We've been asked for a powered wheelchair that lets its user go from sitting to nearly standing and back, without help. The buyers are training workshops and maker clubs whose members want to work at ordinary standing benches. We expect about 40 chairs a year. The clubs do their own repairs with hand tools and plain machines, so everything that wears has to come off with those.

Users weigh up to 100 kg. Getting up should take under 20 seconds and raise the hips by at least 400 mm. The trunk shouldn't tip by more than 5 degrees on the way, and the controls have to stay in reach. On the flat it should do about 6 km/h. It has to climb a 1 in 12 ramp, hold there with the power off, and cross 25 mm door sills. One charge should cover 10 km and 20 stands. Charging is from the clubs' 24 V chargers, which have three-pin XLR plugs. It has to get through 800 mm doorways, also while turning, and be no longer than 1200 mm when seated. Keep it under 50 kg, because it gets lifted into vans.

For strength, take 1000 N on the footplate, 760 N on one armrest, 300 N back against the backrest and 400 N forward on the push handle. It should also survive the ISO 7176-8 fatigue tests. It gets rained on between buildings. If the power dies, a helper must be able to push it and bring the user down by hand. A broken control cable must stop it, and it mustn't drive fast with someone standing.

**Design reasoning**

**What the load does**

I take 143 kg rolling: the user and a 43 kg chair. A 1 in 12 ramp asks for 1403 N × 0.083 = 116 N, and rolling drag at an assumed 2% adds 28 N. On 318 mm tyres that is 144 N × 0.159 m / 2 = 11.4 N m a wheel. The harder problem is raising 100 kg by more than 400 mm while the trunk keeps its angle.

**Keeping the trunk upright**

A lifting column would raise a sitting person and leave the hips bent. A seat hinged at the knee with its own powered backrest would work, but two drives would have to stay in step for the user's safety. I choose a four-bar linkage on each side. A fixed post carries two pivots 112 mm apart, a 470 mm lift arm and a 482 mm seat rail run back from them, and the back frame joins their rear ends over 113 mm. It is almost a parallelogram, so the back turns by less than 4° while the arm swings through 77°. The hips rise 468 mm and the seat ends about 69° up. Armrests and joystick belong to the back frame and travel with the user.

Suppose the user and 11 kg of moving parts all rise at the arm's full rate. The seated torque is then at most 1089 N × 0.47 m = 512 N m. Two 3000 N actuators pull on horns with a 112 mm lever there, giving 670 N m. Near standing the lever shrinks to 45.5 mm and the torque to 273 N m, but the need falls to about 136. Two 400 N gas springs add some 89 N m seated. One 3000 N actuator would give only 336 N m, and a single stronger one in the middle would take the battery's place. The 138 mm stroke at 10 mm/s takes 13.8 s. The screws are self-locking, and a hex key winds them down without power, a little on each side in turn.

**Drive inside the wheels**

Between the axle blocks there are 374 mm. Two 250 W gearmotors with brakes, each about 200 mm long, would collide there. A gearless hub motor would have to make 20 N m itself. So I gear inside the hub: a 2.1 N m, 1000 rpm frameless motor turns a 13-tooth sun, and three 59-tooth planets on a fixed carrier turn a 131-tooth ring in the wheel. The ratio is 10.08, which gives about 20 N m and 6 km/h. Peak torque is limited to 28 N m, because I estimate that the casters lift at 29. That is too close, so two fixed skids of turned acetal sit behind the axle, under the push handle. They hang 32 mm above the floor, clear of a 25 mm sill, and touch down after 9° of tipping. The chair would balance on its drive wheels only at about 15°. A skid that has worn flat is loosened and turned.

A spring-applied 2.2 N m brake on the rotor holds 22 N m at the wheel, or 279 N for the pair. Half a turn of a lever on the axle's inner end lifts the brake's armature, so a helper can push the chair. Sun and planets are hardened 42CrMo4. The covers seal on O-rings and the axle on a lip seal. The tyres are solid, so each rim has a removable inner flange.

**Frames for forty a year**

At this volume I don't want castings or moulds for structure. Frames are 6061 tube, sawn or bent soft, with laser-cut plates and turned bosses, TIG welded. Welding would leave soft metal exactly where the stress is, so each frame is solution-treated, straightened and aged whole to T6. Pivots are reamed after that, and closed tubes get a 3 mm vent. Hub parts are turned, and gears are hobbed or broached. The pod, controller box and cushion feet are printed in PA12. Cushions are moulded foam.

The posts are 55 × 30 with 5 mm walls. I estimate 450 N m a side at the foot weld, which is about 67 MPa there. A 3 mm wall would see about 98 MPa, too much for a weld toe in a fatigue test.

The footplate hangs ahead of the frame. With 1000 N in the middle of the tread, the rods hold its tail down and the pivots carry 1500 N. Each leg bar takes 750 N at 85 mm forward and 47 mm inboard of its held point, a lever of 97 mm. That is 73 N m, or 70 MPa in solid 22 mm bar. If the user stands on one foot at the edge, up to double goes into one leg: 140 MPa. On a front corner a 19 mm bar would see about 300 MPa, past its yield, and the 22 mm bar sees 300 MPa × (19/22)³ = 193 MPa. A tube with 3 mm walls would reach 268 there, about yield, so the bars are solid.

The lower back tubes are solid 22 mm bar for a similar reason. A load on the middle of an arm pad acts about 150 mm ahead of the tube and 65 mm outboard, which gives 125 N m and 120 MPa.

**Power, cables and stopping**

A 24 V, 20 Ah lithium pack lies on a tray between the rails, with the controller hung below its right edge and the controller's lid as heat sink. The live 24 V for the main relay's coil, the brakes and the logic runs up to the pod, through the power switch and back. Switching off or breaking that cable opens the relay and closes the brakes, whatever the processors do. A proximity switch sees the right arm in its last 4° down; otherwise the chair only creeps. Three cables from the armrest run down the brace, loop behind the hip and follow the right arm, with slack for the whole lift. Each wheel's cable leaves through its hollow axle to an in-line plug.

Actuators, gas springs, motors, brakes, battery, joystick, bearings, casters' wheels, tyres and buckles are bought.

**Putting it together**

The welded base comes first, then skids, casters, controller and battery, then footplate, lift arms, seat and back. Actuators and gas springs follow, then the finished hubs, and last the knee band and pod. Shims at knee, hip and footplate take up the welded frames' widths. The arm and knee pivots turn on plastic bushes over steel sleeves, so a club renews a bush with hand tools. An actuator comes off with two pins once its wheel is off and its cable is free, a wheel with one axle nut once its cable is unplugged and its lever and stop pins are out.

**Check against the brief**

- Hip rise, trunk angle, time: met by calculation, with 468 mm, under 4° and 13.8 s at the actuators' rated speed. The controls rise with the back, so their reach is met too.
- Speed and ramp: met by calculation, with 6 km/h nominal and 11.4 N m needed of 20.
- Holding without power: met by calculation, 279 N against 116.
- Sills: clearance met, climbing missed from standstill, to be tested with a run-up. The foot arms clear the floor by 44 mm. With the toe tipped fully up, the plate's tail drops to 28 mm. But a drive wheel with some 560 N on it needs 560 N × 86 mm = 48 N m to climb a square 25 mm edge from standstill, and it has 28. Both wheels together need a run-up. More torque would lift the casters, so I ask the buyer: will that do?
- Doorway: met with 633 mm straight and about 735 mm while pivoting, when both casters swing to the same side. Missed with both casters turned outward, which make 804, by hand or for a moment as the chair goes from forward into reverse. The next 10 mm of driving swings them back below 800, but between the jambs both tyres could rub. So each caster has to sit more than 2 mm further in.
- Length: met, about 1080 mm seated, from toe to push handle. In reverse the casters swing 60 mm past the toes and make it 1140.
- Mass: to be tested. 43 kg is an estimate, and the finished parts may add a few kilograms, so the first chair gets weighed.
- Charge: to be tested. At half efficiency, 10 km needs about 155 Wh. 20 stands at the actuators' full 200 W need about 15, and the pack holds 480.
- Charger: the plug is met, with a three-pin XLR socket in the pod. The voltage is to be tested, for charging must end at 4.1 V a cell. The drive board cuts it off there, on power from the charger, because the board's logic is dead while the chair is switched off.
- Armrest, 760 N: met by calculation in the middle of the pad, where the back tubes are the weakest point I find, at about 120 MPa. Missed at the pad's front end, which more than doubles the moment. The hip lugs bear it: 5 mm plate would see 140 MPa × 335/150 = 313 MPa and bend, so they are 8 mm thick and see 195. But the back tubes see 120 MPa × 259/125 = 249 MPa, about yield. Thicker ones have to be worked out, and the seat rails checked for that load.
- Push handle, 400 N: met by calculation, with about 69 MPa in the hip lugs and 66 in the splices. The backrest's 300 N acts lower and is milder.
- Footplate, 1000 N: met by calculation halfway along the tread, also at its side edges and on a front corner, as above.
- ISO 7176-8 and rain: to be tested.
- Pushing and lowering without power, cable break, creep when raised, repairs with plain tools: provided, to be tested on the first chair.

Stability needs a dummy test before anyone stands in it. A user over the middle of the tread is some 25 mm behind the trailing casters' contact. Leaning right out over the toes puts about 90 N m ahead of it, which the chair's weight has to balance. The knee band and chest belt are there to prevent this, but belts get left open. That is why the casters stand so far forward: 60 mm further back, the same lean would put 150 N m ahead of them and use up most of the chair's reserve. The tread rises 18° toward the toes, and users must try whether they can stand on that for long. If they can't, a flatter footplate has to be worked out before release. I also accept that the back doesn't fold and that the brakes hold only to about 11°. A long descent on a full battery ends with the chair braking itself to a stop, for there is no dump resistor. One for 88 N × 1.67 m/s = 147 W must be added, out of reach of hands, and its switch, cable and cooling have to be worked out.

The model that follows has neither the thicker back tubes nor the dump resistor yet, nor the casters further in. All three hold up its release, and their weight has to fit into the 50 kg. The buyer's answer about the sills must also come before release.

design.py (build123d, millimetres) builds the pieces and their assembly, and ends with product, the parts list, where each made piece names the folder of its shop programs. Its other words: bodies: what moves as one, the first standing still; joins: how the copies of a body hold; joints: a tree, each at 0 in the pose drawn; stops: copies that meet at the end of a range; loops: pins that close a linkage; couples: gears, screws, belts and cables; followers: pushed along until they touch; rolls: how it runs on the floor; cables: drawn only; order: each copy with the way it comes from, and how far; show: about six seconds of the product at work; along: threaded on before the wire is fixed; bends: pressed aside as the other moves; seat: steadied by a rider; carries: the load of its use; yearly: how many are made in a year; spec: the ratings, loads, sizes and flows of such a product; drives: what moves each axis; tools: tool points with their payload. Part 1 of 5:

FILE: design.py
"""Powered standing wheelchair: x forward, y to the user's left, z up, origin on the floor under the rear axle."""
import math
from collections import namedtuple

from build123d import *


SIDES = RIGHT, LEFT = -1, 1
TIGHT, SNUG, FULL, SLIP = 0.01, 0.005, 0.004, 0.006  # on the radius: a bearing's housing is N7, K6 for a thin bearing or in steel, its shaft k5, or g6 where the ring slides on
EDGE_BREAK = 0.3  # on cut edges that a hand meets, where the piece is too long to be tumbled
VENT_D = 3  # a tube that is welded shut at both ends breathes and drains through a hole in one wall
Tube = namedtuple("Tube", "points d wall bend copes holes vents", defaults=(0, (), (), ()))  # no wall: solid bar; copes and holes: (point, direction, diameter); vents: (point, way out)
Strip = namedtuple("Strip", "corners radii thick width holes")  # its centre line in plan; holes: (point on that line, diameter)
X, Y, Z = Vector(1, 0, 0), Vector(0, 1, 0), Vector(0, 0, 1)


def sin(a):
    return math.sin(math.radians(a))


def cos(a):
    return math.cos(math.radians(a))


def point(origin, angle, u, v=0):
    """The side-view place that lies u along a link and v above it."""
    return origin[0] + u * cos(angle) - v * sin(angle), origin[1] + u * sin(angle) + v * cos(angle)


def heading(a, b):
    return math.degrees(math.atan2(b[1] - a[1], b[0] - a[0]))


def within(origin, angle, p):
    """A side-view place, as along and above a link."""
    return point((0, 0), -angle, p[0] - origin[0], p[1] - origin[1])


def at_y(p, y):
    return Vector(p[0], y, p[1])


def short(a, b, by):
    """The end a of a tube, drawn back toward b so that its cope has blunt ears."""
    return a + (b - a).normalized() * by


def ring_of(count, diameter, first=0):
    return [point((0, 0), first + k * 360 / count, diameter / 2) for k in range(count)]


def sleeve_profile(bore, d, length):
    return [(bore / 2, 0), (d / 2, 0, 0.3), (d / 2, length, 0.3), (bore / 2, length)]


def stud_profile(foot, journal):
    """A sleeve that an M6 screw clamps by its wide foot, for an eye to turn on."""
    return [(3.25, 0), (SLEEVE_D / 2, 0, 0.3), (SLEEVE_D / 2, foot, 0.3), (STUD_D / 2, foot), (STUD_D / 2, foot + journal, 0.3), (3.25, foot + journal)]


# Each overhung pivot is a sleeve that its screw clamps to the frame, so that only a bush or an eye turns
SLEEVE_D, STUD_D, BUSH_D, BUSH_FLANGE = 16, 10, 18, 24
SHIM = 2  # at the knee and foot pivots, picked from 0.5 to 3.5 to suit the welded frames


# ---- Base frame. The deck is the sloping plane of the rails; places on it are (along, above).
DECK, DECK_SLOPE = (160, 172), 9.5
RAIL_W, RAIL_H, RAIL_R, RAIL_WALL = 30, 55, 5, 4
RAIL_Y, CASTER_Y, RAIL_RUN = 203, 274.1, 609.35  # so long, a user who leans out over the toes is only about 90 mm ahead of the trailing casters' contact
RAIL_VENT = (20, 0, -RAIL_H / 2)  # under its low end
RAIL_SPLAY = heading((0, RAIL_Y), (RAIL_RUN, CASTER_Y))
CASTER_X = point(DECK, DECK_SLOPE, RAIL_RUN)[0]
AXLE, TRACK_Y = (0, 159), 263
BLOCK_AXLE = within(DECK, DECK_SLOPE, AXLE)
BLOCK_T, BLOCK_R, BLOCK_LOW, BLOCK_RECESS_D, BLOCK_RECESS = 32, 30, -31, 52, 6
BLOCK_TOP = BLOCK_AXLE[1] + BLOCK_R
BLOCK_WINDOW = (-64, 9, 50, 38, 9)  # middle, length, height, corner
CROSS, CROSS_WALL, CROSS_AT, CROSS_RISE = 25, 2, (-18, -110), 11
CROSS_HALF = RAIL_Y - BLOCK_T / 2
PLATE, LUG_T = 8, 3
SKID, SKID_D, SKID_T, SKID_Y = (-210, 62), 60, 12, RAIL_Y - PLATE / 2  # catches the chair when it tips back, and clears a sill

# The posts lean back; places on them are (forward, up) from the knee pivot D.
KNEE, POST_LEAN, POST_Y = (472, 546), 16, 218.5
POST_L, POST_W, POST_R, POST_TOP, POST_FOOT = 55, 30, 14.5, -31, -366
POST_WALL = 5  # the seat's whole moment goes through the weld at its foot
COLLAR_H, SPIGOT_L, TONGUE_L, TONGUE_T, TONGUE_TOP = 12, 20, 36, 12, 13
TONGUE_Y = 207
CAP_TOP, CAP_WALL, CAP_DOME_H = 16, 2.5, 6
POST_BOLT, FRONT_BRACE, TOP_BRACE = (0, -96), (0, -346), (-45, -65)
BRACE_D, BRACE_WALL = 19, 3
GUSSET_T, GUSSET_Y, GUSSET_NOSE, GUSSET_ROOT, GUSSET_HOLE = 6, 216.5, 13, (-33, -133), (-76, -76)  # 1 mm of end play for the tied arms
PLUG_H, PLUG_WALL = 3, 3
PACKER = Tube([Z * -22, Z * 22], 8, 0)  # fills the wedge between the post's nose and the splayed rail, for a second closed seam

# ---- Lift. The arm's places are (along, above) from its pivot A.
PIVOT_A, ARM_ANGLE, ARM_L, ARM_Y = (386, 475), -21.6, 470, 207
LIFT_DOWN, LIFT_UP = 24, 53
ARM_OUTLINE = [(8, 17, 16), (-492, -9, 3), (-486, -66, 50), (56, -80, 6), (63, -106, 12), (92, -104, 14), (87, -63, 10)]  # corner and its radius
HORN, SPRING_TOP, ARM_TIE = (77, -91), (-117, -19), (-436, -45)
HEAD_SCREWS = [(-482, -18), (-468, -32), (-448, -15)]
HEAD_OUTLINE = [(-488, -9, 4), (-480, -42, 10), (-430, -68, 14), (-412, -40, 14), (-440, -8, 5)]  # behind the arm
HEAD_SPACER_T, HEAD_EYE_R, TIE_D = 10, 12, 22
PIVOT_B = point(PIVOT_A, ARM_ANGLE, -ARM_L)
ACTUATOR_FOOT, ACTUATOR_Y = (90, 227), ARM_Y + PLATE / 2
ACTUATOR_TIP = point(PIVOT_A, ARM_ANGLE, *HORN)
ACTUATOR_ANGLE, ACTUATOR_L = heading(ACTUATOR_FOOT, ACTUATOR_TIP), math.dist(ACTUATOR_FOOT, ACTUATOR_TIP)
ACTUATOR_SHUT, ACTUATOR_STROKE, ACTUATOR_ROD, ACTUATOR_W, ACTUATOR_EYE = 272, 138, 22, 36, 18
ACTUATOR_FORCE, ACTUATOR_SPEED = 3000, 10  # N and mm/s; the end switches are the lift's stops
ACTUATOR_BODY, ACTUATOR_MOTOR = (28, 242, -20, 28), (28, 192, 28, 61)  # from, to, low, high
SPRING_FOOT, SPRING_Y = (394, 252), 232.7
SPRING_TIP = point(PIVOT_A, ARM_ANGLE, *SPRING_TOP)
SPRING_ANGLE, SPRING_L = heading(SPRING_TIP, SPRING_FOOT), math.dist(SPRING_TIP, SPRING_FOOT)
SPRING_OPEN, SPRING_STROKE, SPRING_TUBE, SPRING_ROD, SPRING_BODY, SPRING_EYE_T = 345, 120, 18, 8, (28, 189), 8
SLOT_W = PLATE + 0.4
ARM_SLEEVE_L, STUD_FOOT, STUD_JOURNAL = 10.6, 13.5, SPRING_EYE_T + 0.4
ARM_SLEEVE, STUD_SPACER = sleeve_profile(12, SLEEVE_D, ARM_SLEEVE_L), stud_profile(STUD_FOOT, STUD_JOURNAL)

# ---- Seat. Its places are (along, above) from the knee pivot D.
SEAT_ANGLE, SEAT_Y, SEAT_D, SEAT_KINK_AT, SEAT_KINK, SEAT_TAIL = -17.5, 183, 18, -390, 25, 100
SEAT_HIP = point((SEAT_KINK_AT, 0), 180 - SEAT_KINK, SEAT_TAIL)
HIP = point(KNEE, SEAT_ANGLE, *SEAT_HIP)
BOW_D, BOW_R, BOW_DROP, RUNNER_Y, SEAT_WALL = 14, 31, -75, 115, 3
FRONT_BOW_TOP, FRONT_BOW_AT, REAR_BOW_AT = (-108, 0), -165, -387
REAR_BOW_TOP = point((SEAT_KINK_AT, 0), 180 - SEAT_KINK, 37)
EYE_T, EYE_R, EYE_NECK, DISC_D, DISC_T, DISC_HUB, HIP_PIN_D, HIP_PIN_L = 6, 17, 21, 40, 4.8, 20, 16, 16
HIP_SPIGOT, HIP_SHIM = (10, 8), 1  # the pin's pilot in the lug; the shim is picked from 0.2 to 2
BOSS_D, BOSS_Y, BOSS_L, KNEE_SLEEVE_L = 24, 170.2, 33.6, 38.6
PAN_T, PAN_R, PAN_EDGE_R, PAN_LOW, PAN_FEET, CLOTH = 4, 700, 0.5, -58, (-364, -194), 1
SEAT_PLAN = (-516, -90, 169, 116, 80)  # rear, front, half width, corner radii
SEAT_FOAM = (60, 2000, 16)  # thickness in the middle, radius of its hollow, edge
SEAT_RAIL = Tube([at_y((-14, 0), 0), at_y((SEAT_KINK_AT, 0), 0), at_y(point(SEAT_HIP, -SEAT_KINK, EYE_NECK), 0)], SEAT_D, SEAT_WALL, 54)
KNEE_SLEEVE = Tube([X * -5, X * -47], 22, 1.9, copes=[(Vector(), Y, BOSS_D)])
RUNNER = Tube([X * (REAR_BOW_AT + 3), X * (FRONT_BOW_AT - 3)], BOW_D, 2, copes=[(X * u, Y, BOW_D) for u in (REAR_BOW_AT, FRONT_BOW_AT)], holes=[(X * u, Z, 5.5) for u in PAN_FEET])


def bow(top, at, rail_way):
    corners = [at_y(top, -SEAT_Y), at_y((at, BOW_DROP), -SEAT_Y), at_y((at, BOW_DROP), SEAT_Y), at_y(top, SEAT_Y)]
    return Tube(corners, BOW_D, 0, BOW_R, [(end, rail_way, SEAT_D) for end in (corners[0], corners[-1])])  # solid


FRONT_BOW = bow(FRONT_BOW_TOP, FRONT_BOW_AT, X)
REAR_BOW = bow(REAR_BOW_TOP, REAR_BOW_AT, at_y(point((0, 0), -SEAT_KINK, 1), 0))
KNEE_BOSS = [(BUSH_D / 2, 0, 0.4), (BOSS_D / 2, 0, 0.5), (BOSS_D / 2, BOSS_L, 0.5), (BUSH_D / 2, BOSS_L, 0.4)]
KNEE_PIN_SLEEVE = sleeve_profile(10, SLEEVE_D, KNEE_SLEEVE_L)
HIP_DISC = [(HIP_PIN_D / 2 + 0.05, -2.9), (DISC_HUB / 2 + 0.04, -2.9, 0.4), (DISC_HUB / 2 + 0.04, 0), (DISC_D / 2, 0), (DISC_D / 2, DISC_T, 1.2), (HIP_PIN_D / 2 + 0.05, DISC_T, 0.3)]
HIP_PIN = [(3, -HIP_SPIGOT[1]), (HIP_SPIGOT[0] / 2 - 0.015, -HIP_SPIGOT[1], 0.4), (HIP_SPIGOT[0] / 2 - 0.015, 0), (HIP_PIN_D / 2, 0, 0.3), (HIP_PIN_D / 2, HIP_PIN_L, 0.4), (3, HIP_PIN_L)]

# ---- Back frame. Its places are (forward, up) from pivot B.
BACK_Y, BACK_D, BACK_WALL, BACK_R = 193, 22, 3, 44
BACK_FOOT_ANGLE, BACK_FOOT_L, BACK_ANGLE = 66, 85, 116.3
BACK_KNEE = point((0, 0), BACK_FOOT_ANGLE, BACK_FOOT_L)
ON_BRACE, ON_ARMREST, ON_CROSS, ON_SPLICE, ON_BAR = (point(BACK_KNEE, BACK_ANGLE, s) for s in (69, 177, 257, 273, 371))
BACK_HIP = within(PIVOT_B, 0, HIP)
HIP_LUG_T, HIP_LUG_R, HIP_LUG_Y = 8, 12, SEAT_Y + HIP_PIN_L / 2 + HIP_SHIM
CLEVIS_BODY, CLEVIS_SPIGOT, CLEVIS_THROAT, CLEVIS_FLATS = 22, 20, 16, 15.8
REST_Y, REST_SLOPE, REST_L, REST_BEND, BRACE_MEETS = 258, 5.5, 347, 49, 297
REST_PAD, REST_PAD_AT, REST_SPACERS, BRACKET_BOLTS = (370, 55, 22), (200, 17), (93, 318), (230, 332)
GRIP_L, GRIP_Y = 122, 84
BACK_LEAN, SHELL_R, SHELL_T, SADDLE_Y, BELT_BOLT_Y = 13, 900, 5, 70, 110
SADDLE, SADDLE_SCREW_X, SADDLE_TAB_T = (106, 30), 42, 6  # tabs above and below the cross tube keep the back from turning on it
BACK_PLAN, BACK_FOAM, SHELL_GAP = (-134, 101, 167, 90, 85), (43, SHELL_R - 48, 16), 17  # from the cross tube
BELT_W, BELT_T, CHEST_FRONT, CHEST_HALF, BELT_DROOP = 50, 2, 84, 173, 7  # drawn tight; its tails let it out by 370
ANCHOR_W, ANCHOR_T = 25, 4  # each strap's end goes round such a bar and is sewn back
BACK_WAY, REST_WAY = (at_y(point((0, 0), a, 1), 0) for a in (BACK_ANGLE, REST_SLOPE))
# Solid, for an armrest's whole moment goes into it; drilled for the clevis and the splice
BACK_TUBE = Tube([at_y(point((0, 0), BACK_FOOT_ANGLE, CLEVIS_BODY), 0), at_y(BACK_KNEE, 0), at_y(ON_SPLICE, 0)], BACK_D, 0, BACK_R)
PUSH_BAR = Tube([at_y(ON_SPLICE, -BACK_Y), at_y(ON_BAR, -BACK_Y), at_y(ON_BAR, BACK_Y), at_y(ON_SPLICE, BACK_Y)], BACK_D, BACK_WALL, BACK_R)
SPLICE = [(6, -40), (7.95, -40, 0.6), (7.95, 40, 0.6), (6, 40)]  # inside the joint
BACK_SOCKETS = [(end, (BACK_TUBE.points[1] - end).normalized(), BACK_D - 2 * BACK_WALL, depth + 0.5) for end, depth in zip(BACK_TUBE.points[::2], (CLEVIS_SPIGOT, SPLICE[-1][1]))]
BACK_CROSS = Tube([Y * -BACK_Y, Y * BACK_Y], BRACE_D, BRACE_WALL, copes=[(Y * s * BACK_Y, at_y(point((0, 0), BACK_ANGLE - BACK_LEAN, 1), 0), BACK_D) for s in SIDES],
                  holes=[(Y * s * BELT_BOLT_Y, at_y(point((0, 0), -BELT_DROOP, 1), 0), 6.5) for s in SIDES])


def rest_tube(s):
    root, corner = at_y(ON_ARMREST, s * BACK_Y), at_y(ON_ARMREST, s * REST_Y)
    holes = [(corner + REST_WAY * u, REST_WAY.cross(Y), 5.5) for u in REST_SPACERS] + [(corner + REST_WAY * u, Y, 5.5) for u in BRACKET_BOLTS if s == RIGHT]
    return Tube([short(root, corner, 4), corner, corner + REST_WAY * REST_L], BACK_D, BACK_WALL, REST_BEND, [(root, BACK_WAY, BACK_D)], holes)


def rest_brace(s):
    root, corner, tip = at_y(ON_BRACE, s * BACK_Y), at_y(ON_BRACE, s * REST_Y), at_y(point(ON_ARMREST, REST_SLOPE, BRACE_MEETS), s * REST_Y)
    vent = ((corner + tip) / 2, Y.cross(tip - corner).normalized())
    return Tube([short(root, corner, 4), corner, short(tip, corner, 14)], BACK_D, BACK_WALL, REST_BEND, [(root, BACK_WAY, BACK_D), (tip, REST_WAY, BACK_D)], vents=[vent])


# ---- Joystick. Its places are (along, above) the right armrest tube.
BRACKET_T, BRACKET_W, BRACKET_FLOOR, BRACKET_LIP = 2, 40, -98, -80  # the inner cheek is welded to a lip
BRACKET_SIDE = [(354, BRACKET_FLOOR), (514, BRACKET_FLOOR), (472, 14), (210, 14), (216, -13)]
BRACKET_ROOF_FROM, CHEEK_FRONT = 356, [(484, BRACKET_LIP), (452, -12, 4), (470, -12, 9)]
POD_Y = REST_Y - BACK_D / 2 - BRACKET_T + BRACKET_W / 2
BRACKET_BOSS_L = BRACKET_W - 2 * BRACKET_T - BACK_D
BRACKET_BOSS = [(0, 0), (7, 0, 0.5), (7, BRACKET_BOSS_L, 0.5), (0, BRACKET_BOSS_L)]  # ties the outer wall to the armrest
POD_AT, POD_BOLTS, TOGGLE_AT, POD_WALL = (517, -42), (486, 504), 443, 2.5
POD_TOP = [(0, -23, 131, 37, 22), (12, -27, 130, 36, 22), (21, -30, 128, 34, 21), (25, -28, 124, 30, 18)]  # height, rear, front, half width, corner
POD_BOTTOM = [(0, -23, 131, 37, 22), (-10, -19, 127, 36, 22), (-19, -16, 106, 34, 20), (-32, -11, 90, 32, 18), (-45, -6, 72, 29, 15), (-54, -2, 40, 24, 12)]
POD_H, POD_SCREWS, KEYS_AT, POWER_AT = POD_TOP[-1][0], [(26, -21), (26, 21), (116, 0)], (52, 74), 96  # speed key, horn key, power switch
POD_RIB = [(0, -55), (0, -20), (-50, -8), (-50, -55)]  # along from a rear screw, and height
POD_RIB_T, POD_RIB_SPLAY, POD_WEEP = 4, 14, ((-10, -50.5), 4)  # water drains through each rib
KEY_BOARD, KEY_BOARD_AT, KEY_BOARD_HOLES = (54, 56), (60, 15.4), [(x, y) for x in (-22, 22) for y in (-23, 23)]
LAMP_FROM, LAMP_PITCH, LAMP_Y = 48, 6, 14
GAUGE_LAMPS, SPEED_LAMPS = ([(LAMP_FROM + k * LAMP_PITCH, s * LAMP_Y) for k in range(count)] for s, count in ((LEFT, 5), (RIGHT, 3)))
HORN_AT, SOUND_HOLES = (73, 13), [(x, y) for x in (24, 48, 56) for y in (-12, -6, 0, 6, 12)]  # in the floor, which they also drain
SOCKET_AT, SOCKET_TILT, SOCKET_PANEL = (87, -34), 142, 3
SOCKET_D, SOCKET_FLANGE, SOCKET_SCREWS = 24, (31, 26), [(s * 12, s * 9.5) for s in SIDES]  # XLR, D-size cut-out
STICK_BALL, STICK_BODY, STICK_TOP, STICK_TILT = 17, (28, 20), 80, 18
STICK_FLAT = (2.5, 10)  # keys the cradle: from the axis, and its length
CRADLE_LOW, CRADLE_W, CRADLE_H, CRADLE_L, CRADLE_T, CRADLE_STEM, CRADLE_SCREW = 83, 73, 45, 50, 3, 55, 90
CRADLE_SEAT, CRADLE_SEAT_R = 104, 32  # the saddle's height, and its radius from front to rear

# ---- Leg rest and footplate. The plate's places are (along, above) from its pivot.
LEG_Y, LEG_D, LEG_KNEE, LEG_TOP, LEG_CROSS_DOWN, STAY_Y, STAY_T = 171.5, 22, (537, 185), 78, 229, 138, 5
LEG_BOLT = point(KNEE, POST_LEAN, *POST_BOLT)
LEG_ANGLE = heading(LEG_KNEE, LEG_BOLT)
LEG_CROSS, LEG_STRAP = point(LEG_BOLT, LEG_ANGLE, -LEG_CROSS_DOWN), point(LEG_BOLT, LEG_ANGLE, 64)
FOOT_PIVOT, FOOT_ANGLE, FOOT_Y, FOOT_TILT = (616, 86), 18, 121, 12
FOOT_BOSS_D, FOOT_BOSS_L, FOOT_BOSS_Y = 24, 20, FOOT_Y + PLATE + 1.2 + SHIM
FOOT_TAIL = (-172, 47)
FOOT_OUTLINE = [(-181, 61, 10), (-188, 40, 10), (-103, 4, 40), (-22, -37, 30), (122, -53, 25), (216, -24, 3), (216, -14, 3), (132, -14, 20), (-20, 25, 60)]
TREAD_TOP, TREAD_T, TREAD_FROM, TREAD_TO, HEEL_H, HEEL_R = -13, 5, -36, 214, 28, 8  # so thick, it outweighs its rods and falls back on them
TREAD_GROOVES, GROOVE_W, GROOVE_DEPTH = (180, 189, 198), 4, 1.2
BAR_H, BAR_T, BAR_SCREWS = 30, 10, 16
BARS = [((125, TREAD_TOP - TREAD_T - BAR_H / 2), 90), ((-5, TREAD_TOP - TREAD_T - BAR_T / 2), 0)]  # middle and attitude
ROD_Y, ROD_FOOT, ROD_PIN = FOOT_Y + PLATE / 2, point(FOOT_PIVOT, FOOT_ANGLE, *FOOT_TAIL), point(KNEE, POST_LEAN, *GUSSET_HOLE)
ROD_ANGLE, ROD_L = heading(ROD_FOOT, ROD_PIN), math.dist(ROD_FOOT, ROD_PIN)
ROD_TRAVEL = math.dist(point(FOOT_PIVOT, FOOT_ANGLE + FOOT_TILT, *FOOT_TAIL), ROD_PIN) - ROD_L
ROD_TUBE = Tube([Z * CLEVIS_BODY, Z * 355], BACK_D, BACK_WALL, vents=[(Z * (CLEVIS_BODY + CLEVIS_SPIGOT + VENT_D), -X)])
ROD_STUD_FOOT, ROD_JOURNAL = 8.2, PLATE + 0.6
ROD_SPACER = stud_profile(ROD_STUD_FOOT, ROD_JOURNAL)
HANGER_Y, CALF_AT, CALF_PLAN, CALF_FOAM, CALF_T = 104.5, (-55, -167), (-47, 47, 140, 30, 30), 32, 3
BAND_H, BAND_T, BAND_REAR, BAND_FRONT, BAND_R, BAND_TILT = 106, 15, -16, 102, 90, 10  # from the strap's screw
ANCHOR_STACK = ANCHOR_T + 2 * BELT_T
BAND_HALF = LEG_Y - LEG_D / 2 - ANCHOR_STACK
FOOT_BOSS = [(4, 0), (FOOT_BOSS_D / 2, 0, 0.5), (FOOT_BOSS_D / 2, FOOT_BOSS_L, 0.5), (4, FOOT_BOSS_L)]
LEG_SLEEVE = Tube([Y * -5, Y * -52], 22, 1.4, copes=[(Vector(), X, LEG_D)])
LEG_CROSS_TUBE = Tube([Y * -(LEG_Y - 14), Y * (LEG_Y - 14)], BRACE_D, BRACE_WALL, vents=[(Vector(), -Z)])
SADDLE_T = 2
LEG_SPACER = Tube([Vector(), Z * (POST_Y + POST_W / 2 - POST_WALL - LEG_Y - LEG_D / 2 - SADDLE_T)], 16, 3.5)  # runs on through the post
FRONT_BRACE_TUBE = Tube([Y * s * (POST_Y - POST_W / 2) for s in SIDES], BRACE_D, BRACE_WALL, vents=[(Vector(), -Z)])
TOP_BRACE_TUBE = Tube([Y * s * GUSSET_Y for s in SIDES], BRACE_D, BRACE_WALL, vents=[(Vector(), -Z)])
TIE_TUBE = Tube([Y * s * (ARM_Y - HEAD_SPACER_T - PLATE) for s in SIDES], TIE_D, 2)


def leg_tube(s):
    # Solid, for it carries the standing user on an 85 mm overhang
    knee, boss = at_y(LEG_KNEE, s * LEG_Y), at_y(FOOT_PIVOT, s * (FOOT_BOSS_Y + FOOT_BOSS_L / 2))
    holes = [(at_y(LEG_BOLT, s * LEG_Y), Y, 8.5), (at_y(LEG_STRAP, s * LEG_Y), Y, 6.5)]
    return Tube([at_y(point(LEG_BOLT, LEG_ANGLE, LEG_TOP), s * LEG_Y), knee, short(boss, knee, 3)], LEG_D, 0, 57, [(boss, Y, FOOT_BOSS_D)], holes)


# ---- Casters. Heights are from the floor.
CASTER_D, CASTER_W, CASTER_RIM_D, TRAIL, SWIVEL = 194, 50, 106, 31, 27
FORK_T, FORK_GAP, FORK_TOP, FORK_W, FORK_TIP_W, FORK_TIP, FORK_BEND = 6, 58, 222, 46, 40, 17, 9
CROWN_PLATE, STEM_D = (42, FORK_GAP - 2 * FORK_BEND, 6), 12  # steel, under the crown: it carries the stem's moment out to the bends
HEAD_D, HEAD_LOW, HEAD_H, HEAD_SEAT = 46, 239, 64, 36  # upper bearing's seat
B6201, B608, B6806, B6802, B6800 = (12, 32, 10), (8, 22, 7), (30, 42, 7), (15, 24, 5), (10, 19, 5)  # bore, outside, width
CASTER_HEAD = [(16 - TIGHT, 0, 0.5), (HEAD_D / 2, 0, 0.5), (HEAD_D / 2, HEAD_H, 0.5), (17.5, HEAD_H, 0.5), (17.5, HEAD_SEAT + 12), (16 - TIGHT, HEAD_SEAT + 12, 0.5), (16 - TIGHT, HEAD_SEAT),
               (14, HEAD_SEAT), (14, 10), (16 - TIGHT, 10)]
CASTER_HUB_HALF, CASTER_SCREWS_D = 22, 62

# ---- Hub motor. z runs outward from the middle of the tyre
TYRE_D, TYRE_W, BEAD_D, TREAD_BLOCKS = 318, 57, 203, 56  # ETRTO 62-203
DRUM_D, DRUM_BORE, DRUM_HALF, COVER_T, COVER_SCREWS_D, COVER_SCREWS, COVER_PHASE = 172, 152, 28, 3, 163, 8, 14
RIM_D, RIM_HALF, RIM_GAP, RIM_WELL_D, RIM_WEB = 227, 23, 19, 195, 10
RIM_SCREWS, RIM_SCREWS_D = 8, 184  # the inner flange is a loose ring, so that the solid tyre slides on and is then squeezed
TYRE_BORE, TYRE_BEAD_W = 202, 39.5  # as made, before the rim stretches and squeezes it
MODULE, SUN_Z, PLANET_Z, RING_Z, SHIFT, BACKLASH, PLANETS = 1, 13, 59, 131, 0.3, 0.08, 3
ORBIT_D, GEAR_LOW, GEAR_W, RING_D = MODULE * (SUN_Z + PLANET_Z), 18, 10, 144
PLANET_HOLES, PILLARS_D = (6, 39, 11), 76  # count, circle, diameter
AXLE_D, AXLE_END, AXLE_SEAT, AXLE_THREAD, AXLE_JOURNAL = 24, -88, (-70, -50), 1.5, B6806[0] / 2 - SLIP
FLANGE_D, FLANGE, BRAKE_FACE = 90, (-35.5, -21.5), -19.5
MOTOR_CABLE, AXLE_BORE, AXLE_BORE_X, CABLE_HOLE, LEAD_HOLE = 8, 9.5, 4.5, (-30.5, 8), (51, 0)  # the bore runs out in the bearing's pocket, from where the corner is deburred
BRAKE_D, BRAKE_L, BRAKE_SCREWS_D, HOUSING_SCREWS_D, CARRIER_SCREWS_D = 71, 19, 63, 81, 122
ARMATURE, AIR_GAP = (4, 6.5), 0.2  # above the brake's face
# Freewheel: half a turn of a lever on the axle's inner end pushes a rod, a cross bar and two pins, which lift the brake's armature
RELEASE_X, RELEASE_PIN_Y, RELEASE_PIN, RELEASE_ROD, RELEASE_BAR, RELEASE_NECK, RELEASE_PLAY, LEVER_THREAD = -6.5, 30.5, (4, 12), (4, 40), (6, 70), 4.4, 0.3, 20
RELEASE_Z = BRAKE_FACE + ARMATURE[0] - RELEASE_PIN[1] - RELEASE_NECK / 2
RELEASE_ROD_END = RELEASE_Z - RELEASE_BAR[0] / 2 - RELEASE_ROD[1]
RELEASE_TURN = 360 * (RELEASE_PLAY + AIR_GAP)
STATOR_D, STATOR_BORE, STACK, STATOR_LOW, WINDING, ROTOR_BORE = 115, 86, 12, -8, 6, 72
HOUSING_D, HOUSING_FLOOR, HOUSING_TOP, CARRIER_TOP, LID = 129, -17.5, 13, 17, (28.5, 33.5)
AXLE_KEY, SHAFT_KEY = (8, -68, -52, 7, 4), (3, -18, 7, 3, 1.8)  # width, from, to, height, depth (DIN 6885 A)
AXLE_KEYWAYS = AXLE_D + 6.6  # the block has one each way, and so serves both sides
ROTOR_KEYWAY = (6.4, SHAFT_KEY[0] + 0.04)  # from the axis, width (D10)
COVER_FACE = DRUM_HALF + COVER_T
SEAL_CORD, SEAL_SEAT = 1.5, 2.1  # an O-ring in the chamfer of the drum's bore is squeezed 18%
RING_PINS, RING_PIN, RING_PIN_IN, SHIM_T = 3, (3, 6), 69.7, 0.5
RIM = [(DRUM_BORE / 2, -DRUM_HALF, SEAL_SEAT), (DRUM_D / 2, -DRUM_HALF), (DRUM_D / 2, -RIM_GAP), (BEAD_D / 2, -RIM_GAP, 1),
       (BEAD_D / 2, RIM_GAP), (RIM_D / 2, RIM_GAP), (RIM_D / 2, RIM_HALF, 1.5), (DRUM_D / 2, RIM_HALF), (DRUM_D / 2, DRUM_HALF), (DRUM_BORE / 2, DRUM_HALF, SEAL_SEAT)]
OUTER_COVER = [(0, 40.3), (10.5, 40.3), (10.5, 39.5), (12 - SNUG, 39.5), (12 - SNUG, 34.5, 0.4), (58, 34.5), (68, 29.5), (68, DRUM_HALF), (RING_D / 2, DRUM_HALF), (RING_D / 2, GEAR_LOW, 0.5), (75.97, GEAR_LOW, 0.5),
               (75.97, DRUM_HALF), (DRUM_D / 2, DRUM_HALF), (DRUM_D / 2, COVER_FACE, 0.5), (75, COVER_FACE), (50, 42), (18, 42), (16.5, 43.5), (0, 43.5)]
INNER_COVER = [(20, -49, 0.5), (25, -49, 0.5), (25, -42), (54, -42), (75, -COVER_FACE), (DRUM_D / 2, -COVER_FACE, 0.5), (DRUM_D / 2, -DRUM_HALF), (75.97, -DRUM_HALF), (75.97, -24, 0.5),
               (72, -24), (72, -28), (56, -37), (21 - TIGHT, -37, 0.5), (21 - TIGHT, -44), (20, -44)]
HUB_AXLE = [(0, AXLE_END), (AXLE_D / 2, AXLE_END, 1.2), (AXLE_D / 2, -73), (10.8, -73), (10.8, AXLE_SEAT[0]), (11.99, AXLE_SEAT[0]), (11.99, AXLE_SEAT[1]), (AXLE_JOURNAL, AXLE_SEAT[1], 0.5), (AXLE_JOURNAL, -37), (17, -37), (17, FLANGE[0]),
            (FLANGE_D / 2, FLANGE[0], 0.5), (FLANGE_D / 2, FLANGE[1]), (BRAKE_D / 2 - 0.02, FLANGE[1]), (BRAKE_D / 2 - 0.02, BRAKE_FACE, 0.4), (9.5 - SNUG, BRAKE_FACE, 0.3), (9.5 - SNUG, -24.5), (8.2, -24.5), (8.2, -25), (0, -25)]
MOTOR_HOUSING = [(BRAKE_D / 2, FLANGE[1]), (HOUSING_D / 2, FLANGE[1], 1), (HOUSING_D / 2, HOUSING_TOP), (57.53, HOUSING_TOP, 0.4), (57.53, STATOR_LOW), (56, STATOR_LOW), (56, HOUSING_FLOOR), (BRAKE_D / 2, HOUSING_FLOOR)]
CARRIER = [(8.2, 7.5), (42, 7.5, 0.5), (42, 11), (57.5, 11, 0.4), (57.5, HOUSING_TOP), (HOUSING_D / 2, HOUSING_TOP), (HOUSING_D / 2, CARRIER_TOP), (9.5 - SNUG, CARRIER_TOP, 0.3), (9.5 - SNUG, 12), (8.2, 12)]
CARRIER_LID = [(0, LID[0]), (46, LID[0], 0.5), (46, LID[1], 0.5), (8.7, LID[1]), (8.7, 34.5 - SHIM_T), (7.5 - SLIP, 34.5 - SHIM_T), (7.5 - SLIP, 39.5, 0.6), (0, 39.5)]
ROTOR_HUB = [(4.988, 1), (35.98, 1, 0.4), (35.98, 6), (39, 6), (39, 7), (6.3, 7), (6.3, 12), (4.988, 12, 0.3)]
SUN_TIP, PLANET_TIP, RING_TIP = MODULE * (SUN_Z / 2 + 1 + SHIFT), MODULE * (PLANET_Z / 2 + 1 - SHIFT), MODULE * (RING_Z / 2 - 0.8 - SHIFT)
SUN_SHAFT = [(0, -24.5), (5 - SLIP, -24.5, 1), (5 - SLIP, 0), (5 + FULL, 1), (5 + FULL, CARRIER_TOP), (SUN_TIP, CARRIER_TOP), (SUN_TIP, GEAR_LOW + GEAR_W), (0, GEAR_LOW + GEAR_W)]
PLANET = [(9.5, GEAR_LOW), (PLANET_TIP, GEAR_LOW), (PLANET_TIP, GEAR_LOW + GEAR_W), (11 - SNUG, GEAR_LOW + GEAR_W, 0.4), (11 - SNUG, 19.5), (9.5, 19.5)]
RING = [(RING_TIP, GEAR_LOW), (RING_D / 2 - 0.025, GEAR_LOW), (RING_D / 2 - 0.025, GEAR_LOW + GEAR_W, 0.5), (RING_TIP, GEAR_LOW + GEAR_W)]  # slides in on retaining compound, and is turned until its pins enter
PLANET_PIN = [(0, 7.5), (4.015, 7.5, 0.4), (4.015, CARRIER_TOP), (5.5, CARRIER_TOP), (5.5, 19.5), (3.985, 19.5), (3.985, LID[1] - 0.2, 0.5), (0, LID[1] - 0.2)]
RELEASE_SHOULDER = RELEASE_PIN_Y - RELEASE_PIN[0] / 2 - 0.2  # the pins stand on the necks, and keep the bar in
RELEASE_BAR_PROFILE = [(r, s * z, *c) for s in SIDES for r, z, *c in [(RELEASE_BAR[0] / 2, RELEASE_SHOULDER), (RELEASE_NECK / 2, RELEASE_SHOULDER), (RELEASE_NECK / 2, RELEASE_BAR[1] / 2, 0.3), (0, RELEASE_BAR[1] / 2)][::s]]

# ---- Battery and controller, on the deck
TRAY_T, TRAY_SPAN, TRAY_LIP, TRAY_FLOOR = 2, (-190, 170), 17, CROSS_RISE + CROSS / 2
BATTERY_W, BATTERY_H, BATTERY_CASE, BATTERY_CAPS, BATTERY_BOLT_Y = 144, 79, (-175, 148), (12, 34), 45
BOX_AT, BOX_Y, BOX, BOX_WALL, BOX_LID_T, BOX_BOLTS = 100, -120, (150, 110, 50), 2.5, 4, 30
BOX_SCREWS, LID_SEAL, LID_SEAL_ROOM = [(x, y) for x in (-68, 68) for y in (-48, 48)], 2, 1.3  # the corner posts leave the foam squeezed 35%
ENTRY, ENTRY_WINDOW, ENTRY_Z, ENTRY_SCREW_Y = (86, 28, 10), (58, 18), -35.5, 38
ENTRY_HOLES = {"right motor": (-22, 4.5, MOTOR_CABLE), "right actuator": (-11, 4.5, 4.5), "bus": (0, 4.5, 6), "left actuator": (11, 4.5, 4.5), "left motor": (22, 4.5, MOTOR_CABLE),
               "seat switch": (-22, -4.5, 3), "charger": (-11, -4.5, 5), "lift switch": (0, -4.5, 4), "minus": (11, -4.5, 4.5), "plus": (22, -4.5, 4.5)}  # across, up, the cable's diameter
BATTERY_PLUG, BATTERY_PLUG_AT, BATTERY_PLUG_IN, POLE_PITCH = (20, 16, 8), (-45, 16), 8, 7.2  # XT60
DRIVE_BOARD, DRIVE_BOARD_HOLES, DRIVE_BOARD_GAP, BOARD_T = (124, 102), [(x, y) for x in (-57.5, 57.5) for y in (-46.5, 46.5)], 4, 1.6
GAP_PAD_T = 4.5  # as bought, before the board squeezes it
BRIDGE_ROW, BRIDGE_PITCH, BRIDGE_MID = (-16, 18.5), 14, 10  # five half bridges each side of a line that lies so far off the board's middle
SUPPLY_PLUG, CHARGER_PLUG, POD_PLUG, LIFT_PLUG, SEAT_PLUG = (-42, -51), (44, -54), (57, 0), (57, 15), (57, -17)  # from that line
SEAT_SWITCH, SWITCH_GAP, SWITCH_L, TAB_Y, TAB_T = (-51, -105), 1.5, 30, 190, 6  # the right arm slides before it in its last 4 degrees down


# ---------------------------------------------------------------- sketches and stock shapes
BOTTOM = (Align.CENTER, Align.CENTER, Align.MIN)
TOP = (Align.CENTER, Align.CENTER, Align.MAX)


def broken(profile):
    """A turned profile's corners (radius, z), with the chamfers that a third number asks for."""
    out = []
    for k, (r, z, *c) in enumerate(profile):
        for other in (profile[k - 1], profile[(k + 1) % len(profile)]) if c else ():
            out.append(point((r, z), heading((r, z), other), c[0]))
        if not c:
            out.append((r, z))
    return out


def half_section(profile):
    return Face(Wire.make_polygon([(r, 0, z) for r, z in broken(profile)]))


def rounded_path(corners, radii, closed=False):
    """Straights and arcs through the corners."""
    corners, edges, count = [Vector(c) for c in corners], [], len(corners)
    arcs = []
    for k, c in enumerate(corners):
        if not radii[k] or not closed and k in (0, count - 1):
            arcs.append((c, None, c))
            continue
        a, b = (corners[k - 1] - c).normalized(), (corners[(k + 1) % count] - c).normalized()
        half = a.get_angle(b) / 2
        reach = radii[k] * cos(half) / sin(half)
        arcs.append((c + a * reach, c + (a + b).normalized() * radii[k] * (1 / sin(half) - 1), c + b * reach))
    for k, (start, middle, end) in enumerate(arcs):
        if middle is not None:
            edges.append(Edge.make_three_point_arc(start, middle, end))
        if (closed or k < count - 1) and (arcs[(k + 1) % count][0] - end).length > 1e-6:
            edges.append(Edge.make_line(end, arcs[(k + 1) % count][0]))
    return Wire(edges)


def outline(corners):
    """A flat face from (x, y, corner radius)."""
    face = Face(rounded_path([c[:2] for c in corners], [c[2] if len(c) > 2 else 0 for c in corners], True))
    return face if face.normal_at().Z > 0 else -face


def tangent(p, centre, r, hand):
    """Where a line from p touches a circle."""
    return point(centre, heading(centre, p) + hand * math.degrees(math.acos(r / math.dist(p, centre))), r)


def lug_outline(centre, r, a, b):
    """A lug with a round nose, on the base a to b (anticlockwise)."""
    first, last = tangent(b, centre, r, 1), tangent(a, centre, r, -1)
    nose = point(centre, heading(((a[0] + b[0]) / 2, (a[1] + b[1]) / 2), centre), r)
    return Face(Wire([Edge.make_line(a, b), Edge.make_line(b, first), Edge.make_three_point_arc(first, nose, last), Edge.make_line(last, a)]))


def drill_bit(at, along, d, length=120):
    along = Vector(along).normalized()
    return Solid.make_cylinder(d / 2, length, Plane(Vector(at) - along * length / 2, z_dir=along))


def tap_hole(at, along, d, depth):
    """A blind tapped hole: the thread at its major diameter, and the tap drill three pitches deeper."""
    core, deep = d - PITCH[d], depth + 3 * PITCH[d]
    bit = Solid.revolve(half_section([(0, 0), (d / 2, 0), (d / 2, depth), (core / 2, depth), (core / 2, deep), (0, deep + 0.3 * core)]), 360, Axis.Z)
    return bit.moved(Plane(Vector(at), z_dir=along).location)


def countersinks(places, z, d, clear):
    """Seats for ISO 10642 heads, down from z."""
    cone = Solid.make_cone(1.12 * d, clear / 2, 1.12 * d - clear / 2, Plane.XY.rotated((180, 0, 0)))
    return [cone.moved(Pos(*p, z)) for p in places]


def cut_edges(part, thick):
    """The square edges along the outline of a plate or a formed sheet, on both of its faces."""
    def square(edge):
        normals = [face.normal_at(edge @ 0.5) for face in part.faces() if edge in face.edges()]
        return normals[0].get_angle(normals[-1]) > 45
    return [edge for edge in part.edges() if not edge.is_closed and abs(edge.length - thick) > 0.01 and square(edge)]


def tube_part(t):
    path = rounded_path(t.points, [t.bend] * len(t.points))
    with BuildPart() as tube:
        with BuildSketch(Plane(t.points[0], z_dir=t.points[1] - t.points[0])):
            Circle(t.d / 2)
            if t.wall:
                Circle(t.d / 2 - t.wall, mode=Mode.SUBTRACT)
        sweep(path=path)
        for at, along, d in t.copes:
            add(drill_bit(at, along, d, 170), mode=Mode.SUBTRACT)
        for at, along, d in t.holes:
            add(drill_bit(at, along, d, t.d + 4), mode=Mode.SUBTRACT)
        for at, out in t.vents:
            add(drill_bit(at + out * t.d / 2, out, VENT_D, t.d), mode=Mode.SUBTRACT)
    return tube.part


def turned_part(profile):
    with BuildPart() as part:
        revolve(half_section(profile), Axis.Z)
    return part.part


def strip_part(s):
    """Webbing or foam that follows a path in plan."""
    path = rounded_path(s.corners, s.radii)
    with BuildPart() as strip:
        with BuildSketch(Plane(path @ 0, x_dir=Z.cross(path % 0), z_dir=path % 0)):
            Rectangle(s.thick, s.width)
        sweep(path=path)
        for at, d in s.holes:
            add(drill_bit(at, Z.cross(path.tangent_at(Vector(at))), d, s.thick + 2), mode=Mode.SUBTRACT)
    return strip.part


def gear_outline(teeth, shift, root, tip, thinner):
    """Involute teeth of 20 degrees, one on +x; each flank is a spline, or an arc from 30 teeth up, radial under the base circle."""
    pitch = MODULE * teeth / 2
    base = pitch * cos(20)
    involute = lambda r: math.degrees(math.sqrt(max(r * r / base / base - 1, 0)) - math.acos(min(base / r, 1)))
    half = lambda r: math.degrees((MODULE * (math.pi / 2 + 2 * shift * sin(20) / cos(20)) - thinner) / 2 / pitch) + involute(pitch) - involute(r)
    low = max(base, root)
    radii, edges = [low + (tip - low) * k / 4 for k in range(5)], []
    for k in range(teeth):
        a = k * 360 / teeth
        up, down = ([point((0, 0), a + hand * half(r), r) for r in radii[::-hand]] for hand in (-1, 1))
        foot, toe, beyond = (point((0, 0), b, root) for b in (a - half(low), a + half(low), a + 360 / teeth - half(low)))
        flank = (lambda p: Edge.make_spline([Vector(q) for q in p])) if teeth < 30 else (lambda p: Edge.make_three_point_arc(p[0], p[2], p[4]))
        edges += [flank(up), Edge.make_line(up[-1], down[0]), flank(down), Edge.make_line(toe, beyond)]
        if low > root:
            edges += [Edge.make_line(foot, up[0]), Edge.make_line(down[-1], toe)]
    return Face(Wire(edges))


def key_seat(key, radius):
    """The pocket for a round-ended key, on +x."""
    width, start, end, height, depth = key
    with BuildPart() as seat:
        with BuildSketch(Plane.YZ.offset(radius - depth)):
            with Locations((0, (start + end) / 2)):
                SlotOverall(end - start, width, rotation=90)
        extrude(amount=height)
    return seat.part


def plan_outline(plan, inset=0):
    rear, front, half, rear_r, front_r = plan
    return outline([(rear + inset, inset - half, rear_r - inset), (front - inset, inset - half, front_r - inset), (front - inset, half - inset, front_r - inset), (rear + inset, half - inset, rear_r - inset)])


def dish(radius, above):
    """All that lies more than `above` over a shell's underside, which is curved about x."""
    return Solid.make_cylinder(radius - above, 1200, Plane((-600, 0, radius), x_dir=(0, 0, 1), z_dir=(1, 0, 0)))


def shell_part(plan, radius, thick):
    with BuildPart() as shell:
        extrude(plan_outline(plan), 80)
        add(dish(radius, 0), mode=Mode.INTERSECT)
        under = shell.faces().filter_by(GeomType.CYLINDER).sort_by(SortBy.AREA)[-1]
    with BuildPart() as sheet:
        thicken(under, -thick)
    return sheet.part


def pad_part(plan, radius, shell, foam, inset=CLOTH):
    """A cushion on its shell; the foam is one cloth thickness smaller."""
    thick, hollow, edge = foam
    with BuildPart() as pad:
        extrude(plan_outline(plan, inset), 110, taper=1.5)
        add(dish(radius, shell), mode=Mode.INTERSECT)
        add(dish(hollow, -inset).moved(Pos(0, 0, shell + thick)), mode=Mode.SUBTRACT)
        fillet(pad.faces().sort_by(SortBy.AREA)[-2:].sort_by(Axis.Z)[-1].edges(), edge - inset)
    return pad.part


def cloth_part(body):
    """Its hem lies level with the shell's highest edge."""
    with BuildPart() as cloth:
        add(body(0))
        hem = cloth.faces().sort_by(SortBy.AREA)[-2:].sort_by(Axis.Z)[0].bounding_box().max.Z
        add(body(CLOTH), mode=Mode.SUBTRACT)
        split(bisect_by=Plane.XY.offset(math.ceil(hem)))
    return cloth.part


def pod_body(rows, inset=0):
    """One half of the pod, lofted through its plans; with an inset, the room inside it."""
    way = math.copysign(1, rows[-1][0])
    heights = [-way * bool(inset), *[r[0] for r in rows[1:-1]], rows[-1][0] - way * inset]
    rows = [(z, *r[1:]) for z, r in zip(heights, rows)]
    slope = [inset * (1 + 1.4 * (way < 0 and k > 0)) for k in range(len(rows))]
    return Solid.make_loft([plan_outline((a + inset, b - nose, half - inset, max(r - 9, 5), r - inset / 2)).outer_wire().moved(Pos(0, 0, z)) for (z, a, b, half, r), nose in zip(rows, slope)])


# ---------------------------------------------------------------- standard parts
PITCH = {3: 0.5, 4: 0.7, 5: 0.8, 6: 1, 8: 1.25, 10: 1.5, 12: 1.75}

BUTTON = {3: (5.7, 1.65), 4: (7.6, 2.2), 5: (9.5, 2.75), 6: (10.5, 3.3), 8: (14, 4.4)}  # ISO 7380
NUT = {5: (8, 4.7, 6.2), 6: (10, 5.2, 7), 8: (13, 6.8, 9.2), 10: (16, 8.4, 11.4), 12: (18, 10.8, 14.4)}  # ISO 7040
WASHER = {6: (6.4, 12, 1.6), 8: (8.4, 16, 1.6), 10: (10.5, 20, 2), 12: (13, 24, 2.5), 24: (25, 44, 4)}  # ISO 7089
SHOULDER = {8: (6, 13, 3.2, 10), 10: (8, 16, 3.5, 12), 12: (10, 20, 5, 15)}  # thread, head, its height, thread's length


def domed_screw(head, height, socket, shank):
    with BuildPart() as screw:
        with BuildSketch(Plane.XZ):
            with BuildLine():
                Polyline((0.22 * head, height), (0, height), (0, shank[-1][1]), *shank[::-1], (head / 2, 0), (head / 2, 0.15 * height))
                ThreePointArc((head / 2, 0.15 * height), (0.38 * head, 0.68 * height), (0.22 * head, height))
            make_face()
        revolve(axis=Axis.Z)
        with BuildSketch(Plane.XY.offset(height)):
            RegularPolygon(socket / 2, 6, major_radius=False)
        extrude(amount=-0.6 * height, mode=Mode.SUBTRACT)
    return screw.part


def make_button_screw(d, length, flange=0):
    return domed_screw(flange or BUTTON[d][0], BUTTON[d][1], 0.6 * d, [(d / 2, 0), (d / 2, 0.5 - length), (d / 2 - 0.5, -length)])


def make_shoulder_screw(d, grip):
    thread, head, height, length = SHOULDER[d]
    return domed_screw(head, height, d / 2, [(d / 2 - 0.02, 0), (d / 2 - 0.02, -grip), (thread / 2, -grip), (thread / 2, 0.6 - grip - length), (thread / 2 - 0.6, -grip - length)])


def make_cap_screw(d, length):
    with BuildPart() as screw:
        revolve(half_section([(0, -length), (d / 2, -length, 0.5), (d / 2, 0), ({5: 4.25, 6: 5, 12: 9}[d], 0), ({5: 4.25, 6: 5, 12: 9}[d], d, 0.1 * d), (0, d)]), Axis.Z)
        with BuildSketch(Plane.XY.offset(d)):
            RegularPolygon(0.41 * d, 6, major_radius=False)
        extrude(amount=-0.55 * d, mode=Mode.SUBTRACT)
    return screw.part


def make_countersunk_screw(d, length):
    with BuildPart() as screw:
        revolve(half_section([(0, -length), (d / 2, -length, 0.1 * d), (d / 2, -0.62 * d), (1.12 * d, 0), (0, 0)]), Axis.Z)
        with BuildSketch():
            RegularPolygon(0.31 * d, 6, major_radius=False)
        extrude(amount=-0.4 * d, mode=Mode.SUBTRACT)
    return screw.part


def make_tapping_screw(length):
    return turned_part([(0, -length), (1.45, -length, 0.6), (1.45, 0), (2.8, 0), (2.8, 2.4, 0.9), (0, 2.4)])


def make_nut(d, flats, height, crown=0, dome=False):
    with BuildPart() as nut:
        with BuildSketch():
            RegularPolygon(flats / 2, 6, major_radius=False)
        extrude(amount=height)
        edge = min(0.08 * flats, 0.3 * height)
        revolve(half_section([(0, 0), (0.58 * flats, 0, edge), (0.58 * flats, height, edge), (0, height)]), Axis.Z, mode=Mode.INTERSECT)
        if crown:
            Cylinder(0.47 * flats, crown, align=BOTTOM)
            fillet(nut.edges().group_by(Axis.Z)[-1], 0.46 * flats if dome else 0.07 * flats)
        Cylinder(d / 2, 1.2 * d if dome else max(height, crown), align=BOTTOM, mode=Mode.SUBTRACT)
    return nut.part


def make_lock_nut(d):
    return make_nut(d, *NUT[d])


def make_sleeve(bore, outside, length):
    return turned_part([(bore / 2, 0), (outside / 2, 0), (outside / 2, length), (bore / 2, length)])


def make_dowel(d, length):
    return turned_part([(0, 0), (d / 2, 0, 0.1 * d), (d / 2, length, 0.1 * d), (0, length)])


def make_flanged_bush(bore, outside, length, flange):
    """The flange stands on z = 0."""
    return turned_part([(bore / 2 + 0.02, 1 - length), (outside / 2, 1 - length, 0.3), (outside / 2, 0), (flange / 2, 0), (flange / 2, 1), (bore / 2 + 0.02, 1)])


def make_inner_ring(size):
    bore, rim, width = size[0] / 2, size[0] / 2 + 0.16 * (size[1] - size[0]), size[2]
    return turned_part([(bore, 0, 0.3), (rim, 0), (rim, width), (bore, width, 0.3)])


def make_outer_ring(size):
    """With its balls and seals."""
    inside, rim, out, width = size[0] / 2 + 0.16 * (size[1] - size[0]) + 0.05, size[1] / 2 - 0.15 * (size[1] - size[0]), size[1] / 2, size[2]
    return turned_part([(inside, 0.3), (rim, 0.3), (rim, 0), (out, 0, 0.3), (out, width, 0.3), (rim, width), (rim, width - 0.3), (inside, width - 0.3)])


def make_insert(d, length):
    return turned_part([(d / 2, -length), (d / 2 + 0.5, -length), (d / 2 + 0.5, 0), (d / 2, 0)])


# ---------------------------------------------------------------- base frame
RAIL_L = RAIL_RUN / cos(RAIL_SPLAY)


def rail_upright(s):
    """The caster's axis, as a rail sees it."""
    return Vector(sin(DECK_SLOPE) * cos(RAIL_SPLAY), -s * sin(DECK_SLOPE) * sin(RAIL_SPLAY), cos(DECK_SLOPE))


def rail_part(s):
    with BuildPart() as rail:
        with BuildSketch(Plane.YZ.offset(-5)):
            RectangleRounded(RAIL_W, RAIL_H, RAIL_R)
            RectangleRounded(RAIL_W - 2 * RAIL_WALL, RAIL_H - 2 * RAIL_WALL, RAIL_R - RAIL_WALL, mode=Mode.SUBTRACT)
        extrude(amount=RAIL_L)
        split(bisect_by=Plane((0, 0, 0), z_dir=(cos(RAIL_SPLAY), -s * sin(RAIL_SPLAY), 0)))  # mitre against the axle block
        add(drill_bit(X * RAIL_L, rail_upright(s), HEAD_D), mode=Mode.SUBTRACT)  # cope for the caster head
        add(drill_bit(RAIL_VENT, Z, VENT_D, RAIL_H), mode=Mode.SUBTRACT)
    return rail.part


def make_right_rail():
    return rail_part(RIGHT)


def make_left_rail():
    return rail_part(LEFT)


def block_outline():
    top, low = (BLOCK_AXLE[0], BLOCK_TOP), tangent((0, BLOCK_LOW), BLOCK_AXLE, BLOCK_R, -1)
    return Face(Wire([Edge.make_line((0, BLOCK_LOW), (0, BLOCK_TOP)), Edge.make_line((0, BLOCK_TOP), top), Edge.make_three_point_arc(top, point(BLOCK_AXLE, 180, BLOCK_R), low), Edge.make_line(low, (0, BLOCK_LOW))]))


def make_axle_block():
    with BuildPart() as block:
        extrude(block_outline(), BLOCK_T, dir=Z)
        with BuildSketch():
            with Locations(BLOCK_WINDOW[:2]):
                RectangleRounded(*BLOCK_WINDOW[2:])
            with Locations(BLOCK_AXLE):
                Circle(AXLE_D / 2)
                Rectangle(AXLE_KEY[0], AXLE_KEYWAYS)  # DIN 6885 keyways
        extrude(amount=BLOCK_T, mode=Mode.SUBTRACT)
        with Locations(*[(*BLOCK_AXLE, z) for z in (0, BLOCK_T)]):
            Cylinder(BLOCK_RECESS_D / 2, 2 * BLOCK_RECESS, mode=Mode.SUBTRACT)
    return block.part


def plate_part(face, thick, holes=()):
    with BuildPart() as plate:
        extrude(face, thick, dir=Z)
        for at, d in holes:
            with Locations(at):
                Cylinder(d / 2, 3 * thick, mode=Mode.SUBTRACT)
    return plate.part


def make_actuator_lug():
    drop = BLOCK_TOP - within(DECK, DECK_SLOPE, ACTUATOR_FOOT)[1]
    return plate_part(lug_outline((0, 0), 13, (-30, drop), (20, drop)), PLATE, [((0, 0), 12)])


def make_spring_lug():
    drop = RAIL_H / 2 - within(DECK, DECK_SLOPE, SPRING_FOOT)[1]
    return plate_part(lug_outline((0, 0), 9, (-21, drop), (21, drop)), LUG_T, [((0, 0), 8.2)])


def make_skid_arm():
    """From the axle; its root fits the axle block's round end."""
    tip, way_out = (SKID[0] - AXLE[0], SKID[1] - AXLE[1]), heading(AXLE, SKID)
    return plate_part(lug_outline(tip, 14, point((0, 0), way_out + 45, BLOCK_R), point((0, 0), way_out - 45, BLOCK_R)), PLATE, [((0, 0), 2 * BLOCK_R), (tip, 8.5)])


def make_skid():
    return turned_part([(4.25, 0), (SKID_D / 2, 0, 2), (SKID_D / 2, SKID_T, 2), (4.25, SKID_T)])


CROSS_HOLES = [*[(s * BATTERY_BOLT_Y, -1) for s in SIDES], *[(BOX_Y + s * BOX_BOLTS, 1) for s in SIDES]]  # and the wall that the screw's head passes


def make_cross_member():
    with BuildPart() as member:
        with BuildSketch(Plane.XZ):
            RectangleRounded(CROSS, CROSS, 3)
            RectangleRounded(CROSS - 2 * CROSS_WALL, CROSS - 2 * CROSS_WALL, 3 - CROSS_WALL, mode=Mode.SUBTRACT)
        extrude(amount=CROSS_HALF, both=True)
        for y, wall in CROSS_HOLES:
            add([drill_bit((0, y, 0), Z, 6.6), drill_bit((0, y, wall * CROSS / 2), Z, 12, 10)], mode=Mode.SUBTRACT)
    return member.part


def make_caster_head():
    return turned_part(CASTER_HEAD)


def make_head_cap():
    with BuildPart() as cap:
        with BuildSketch(Plane.XZ):
            with BuildLine():
                Polyline((HEAD_D / 2, 5), (HEAD_D / 2, 0), (17.55, 0), (17.55, -13), (17, -14), (14, -14), (14, 5), (0, 9), (0, 12))
                ThreePointArc((0, 12), (13, 10), (HEAD_D / 2, 5))
            make_face()
        revolve(axis=Axis.Z)
    return cap.part


def make_post():
    with BuildPart() as post:
        with BuildSketch(Plane.XY.offset(POST_FOOT)):
            RectangleRounded(POST_L, POST_W, POST_R)
            RectangleRounded(POST_L - 2 * POST_WALL, POST_W - 2 * POST_WALL, POST_R - POST_WALL, mode=Mode.SUBTRACT)
        extrude(amount=POST_TOP - POST_FOOT)
        add([drill_bit(at_y(POST_BOLT, 0), Y, 8.5), drill_bit(at_y(POST_BOLT, -POST_W / 2), Y, LEG_SPACER.d + 0.2, POST_W)], mode=Mode.SUBTRACT)
    return post.part


def make_post_packer():
    return tube_part(PACKER)


def make_post_plug():
    with BuildPart() as plug:
        with BuildSketch():
            RectangleRounded(POST_L, POST_W, POST_R)
        extrude(amount=-PLUG_H)
        with BuildSketch():
            RectangleRounded(POST_L - 2 * POST_WALL + 0.08, POST_W - 2 * POST_WALL + 0.08, POST_R - POST_WALL + 0.04)
            RectangleRounded(POST_L - 2 * (POST_WALL + PLUG_WALL), POST_W - 2 * (POST_WALL + PLUG_WALL), POST_R - POST_WALL - PLUG_WALL, mode=Mode.SUBTRACT)
        extrude(amount=12)
    return plug.part


TONGUE_MID = TONGUE_Y + TONGUE_T / 2 - POST_Y
COLLAR_TOP = POST_TOP + COLLAR_H
CAP_SCREW_X = 13


def make_knee_fitting():
    """+y is outboard."""
    with BuildPart() as fitting:
        with BuildSketch(Plane.XY.offset(POST_TOP)):
            RectangleRounded(POST_L, POST_W, POST_R)
        extrude(amount=COLLAR_H)
        with BuildSketch(Plane.XY.offset(POST_TOP)):
            RectangleRounded(POST_L - 2 * POST_WALL - 0.4, POST_W - 2 * POST_WALL - 0.4, POST_R - POST_WALL - 0.2)
        extrude(amount=-SPIGOT_L)
        with BuildSketch(Plane.XY.offset(COLLAR_TOP)):
            with Locations((0, TONGUE_MID)):
                RectangleRounded(TONGUE_L, TONGUE_T, 4)
        extrude(amount=TONGUE_TOP - COLLAR_TOP)
        add(drill_bit((0, 0, 0), Y, 10), mode=Mode.SUBTRACT)
        add(tap_hole((CAP_SCREW_X, TONGUE_MID, TONGUE_TOP), -Z, 4, 9), mode=Mode.SUBTRACT)
    return fitting.part


def make_knee_cap():
    with BuildPart() as cap:
        with BuildSketch(Plane.XY.offset(COLLAR_TOP + 0.3)):
            RectangleRounded(POST_L, POST_W, 10)
        extrude(amount=CAP_TOP - COLLAR_TOP - 0.3)
        fillet(cap.edges().group_by(Axis.Z)[-1], 3)
        with Locations((0, POST_W / 2 + CAP_DOME_H - 13, 0)):
            add(Solid.make_sphere(13).rotate(Axis.X, 90) & Solid.make_box(40, 20, 40, Plane((-20, 13 - CAP_DOME_H - 1, -20))))  # dome over the pivot's nut
        with BuildSketch(Plane.XY.offset(TONGUE_TOP)):
            RectangleRounded(POST_L - 2 * CAP_WALL, POST_W - 2 * CAP_WALL, 7.5)
        extrude(amount=-40, mode=Mode.SUBTRACT)
        with BuildSketch(Plane.XZ.offset(POST_W / 2 - 4)):  # notch for the seat's boss
            with Locations((0, -20)):
                SlotOverall(40 + BOSS_D + 1, BOSS_D + 1, rotation=90)
        extrude(amount=6, mode=Mode.SUBTRACT)
        with Locations((CAP_SCREW_X, TONGUE_MID, CAP_TOP)):
            CounterSinkHole(2.25, 4.48, 5, 90)
    return cap.part
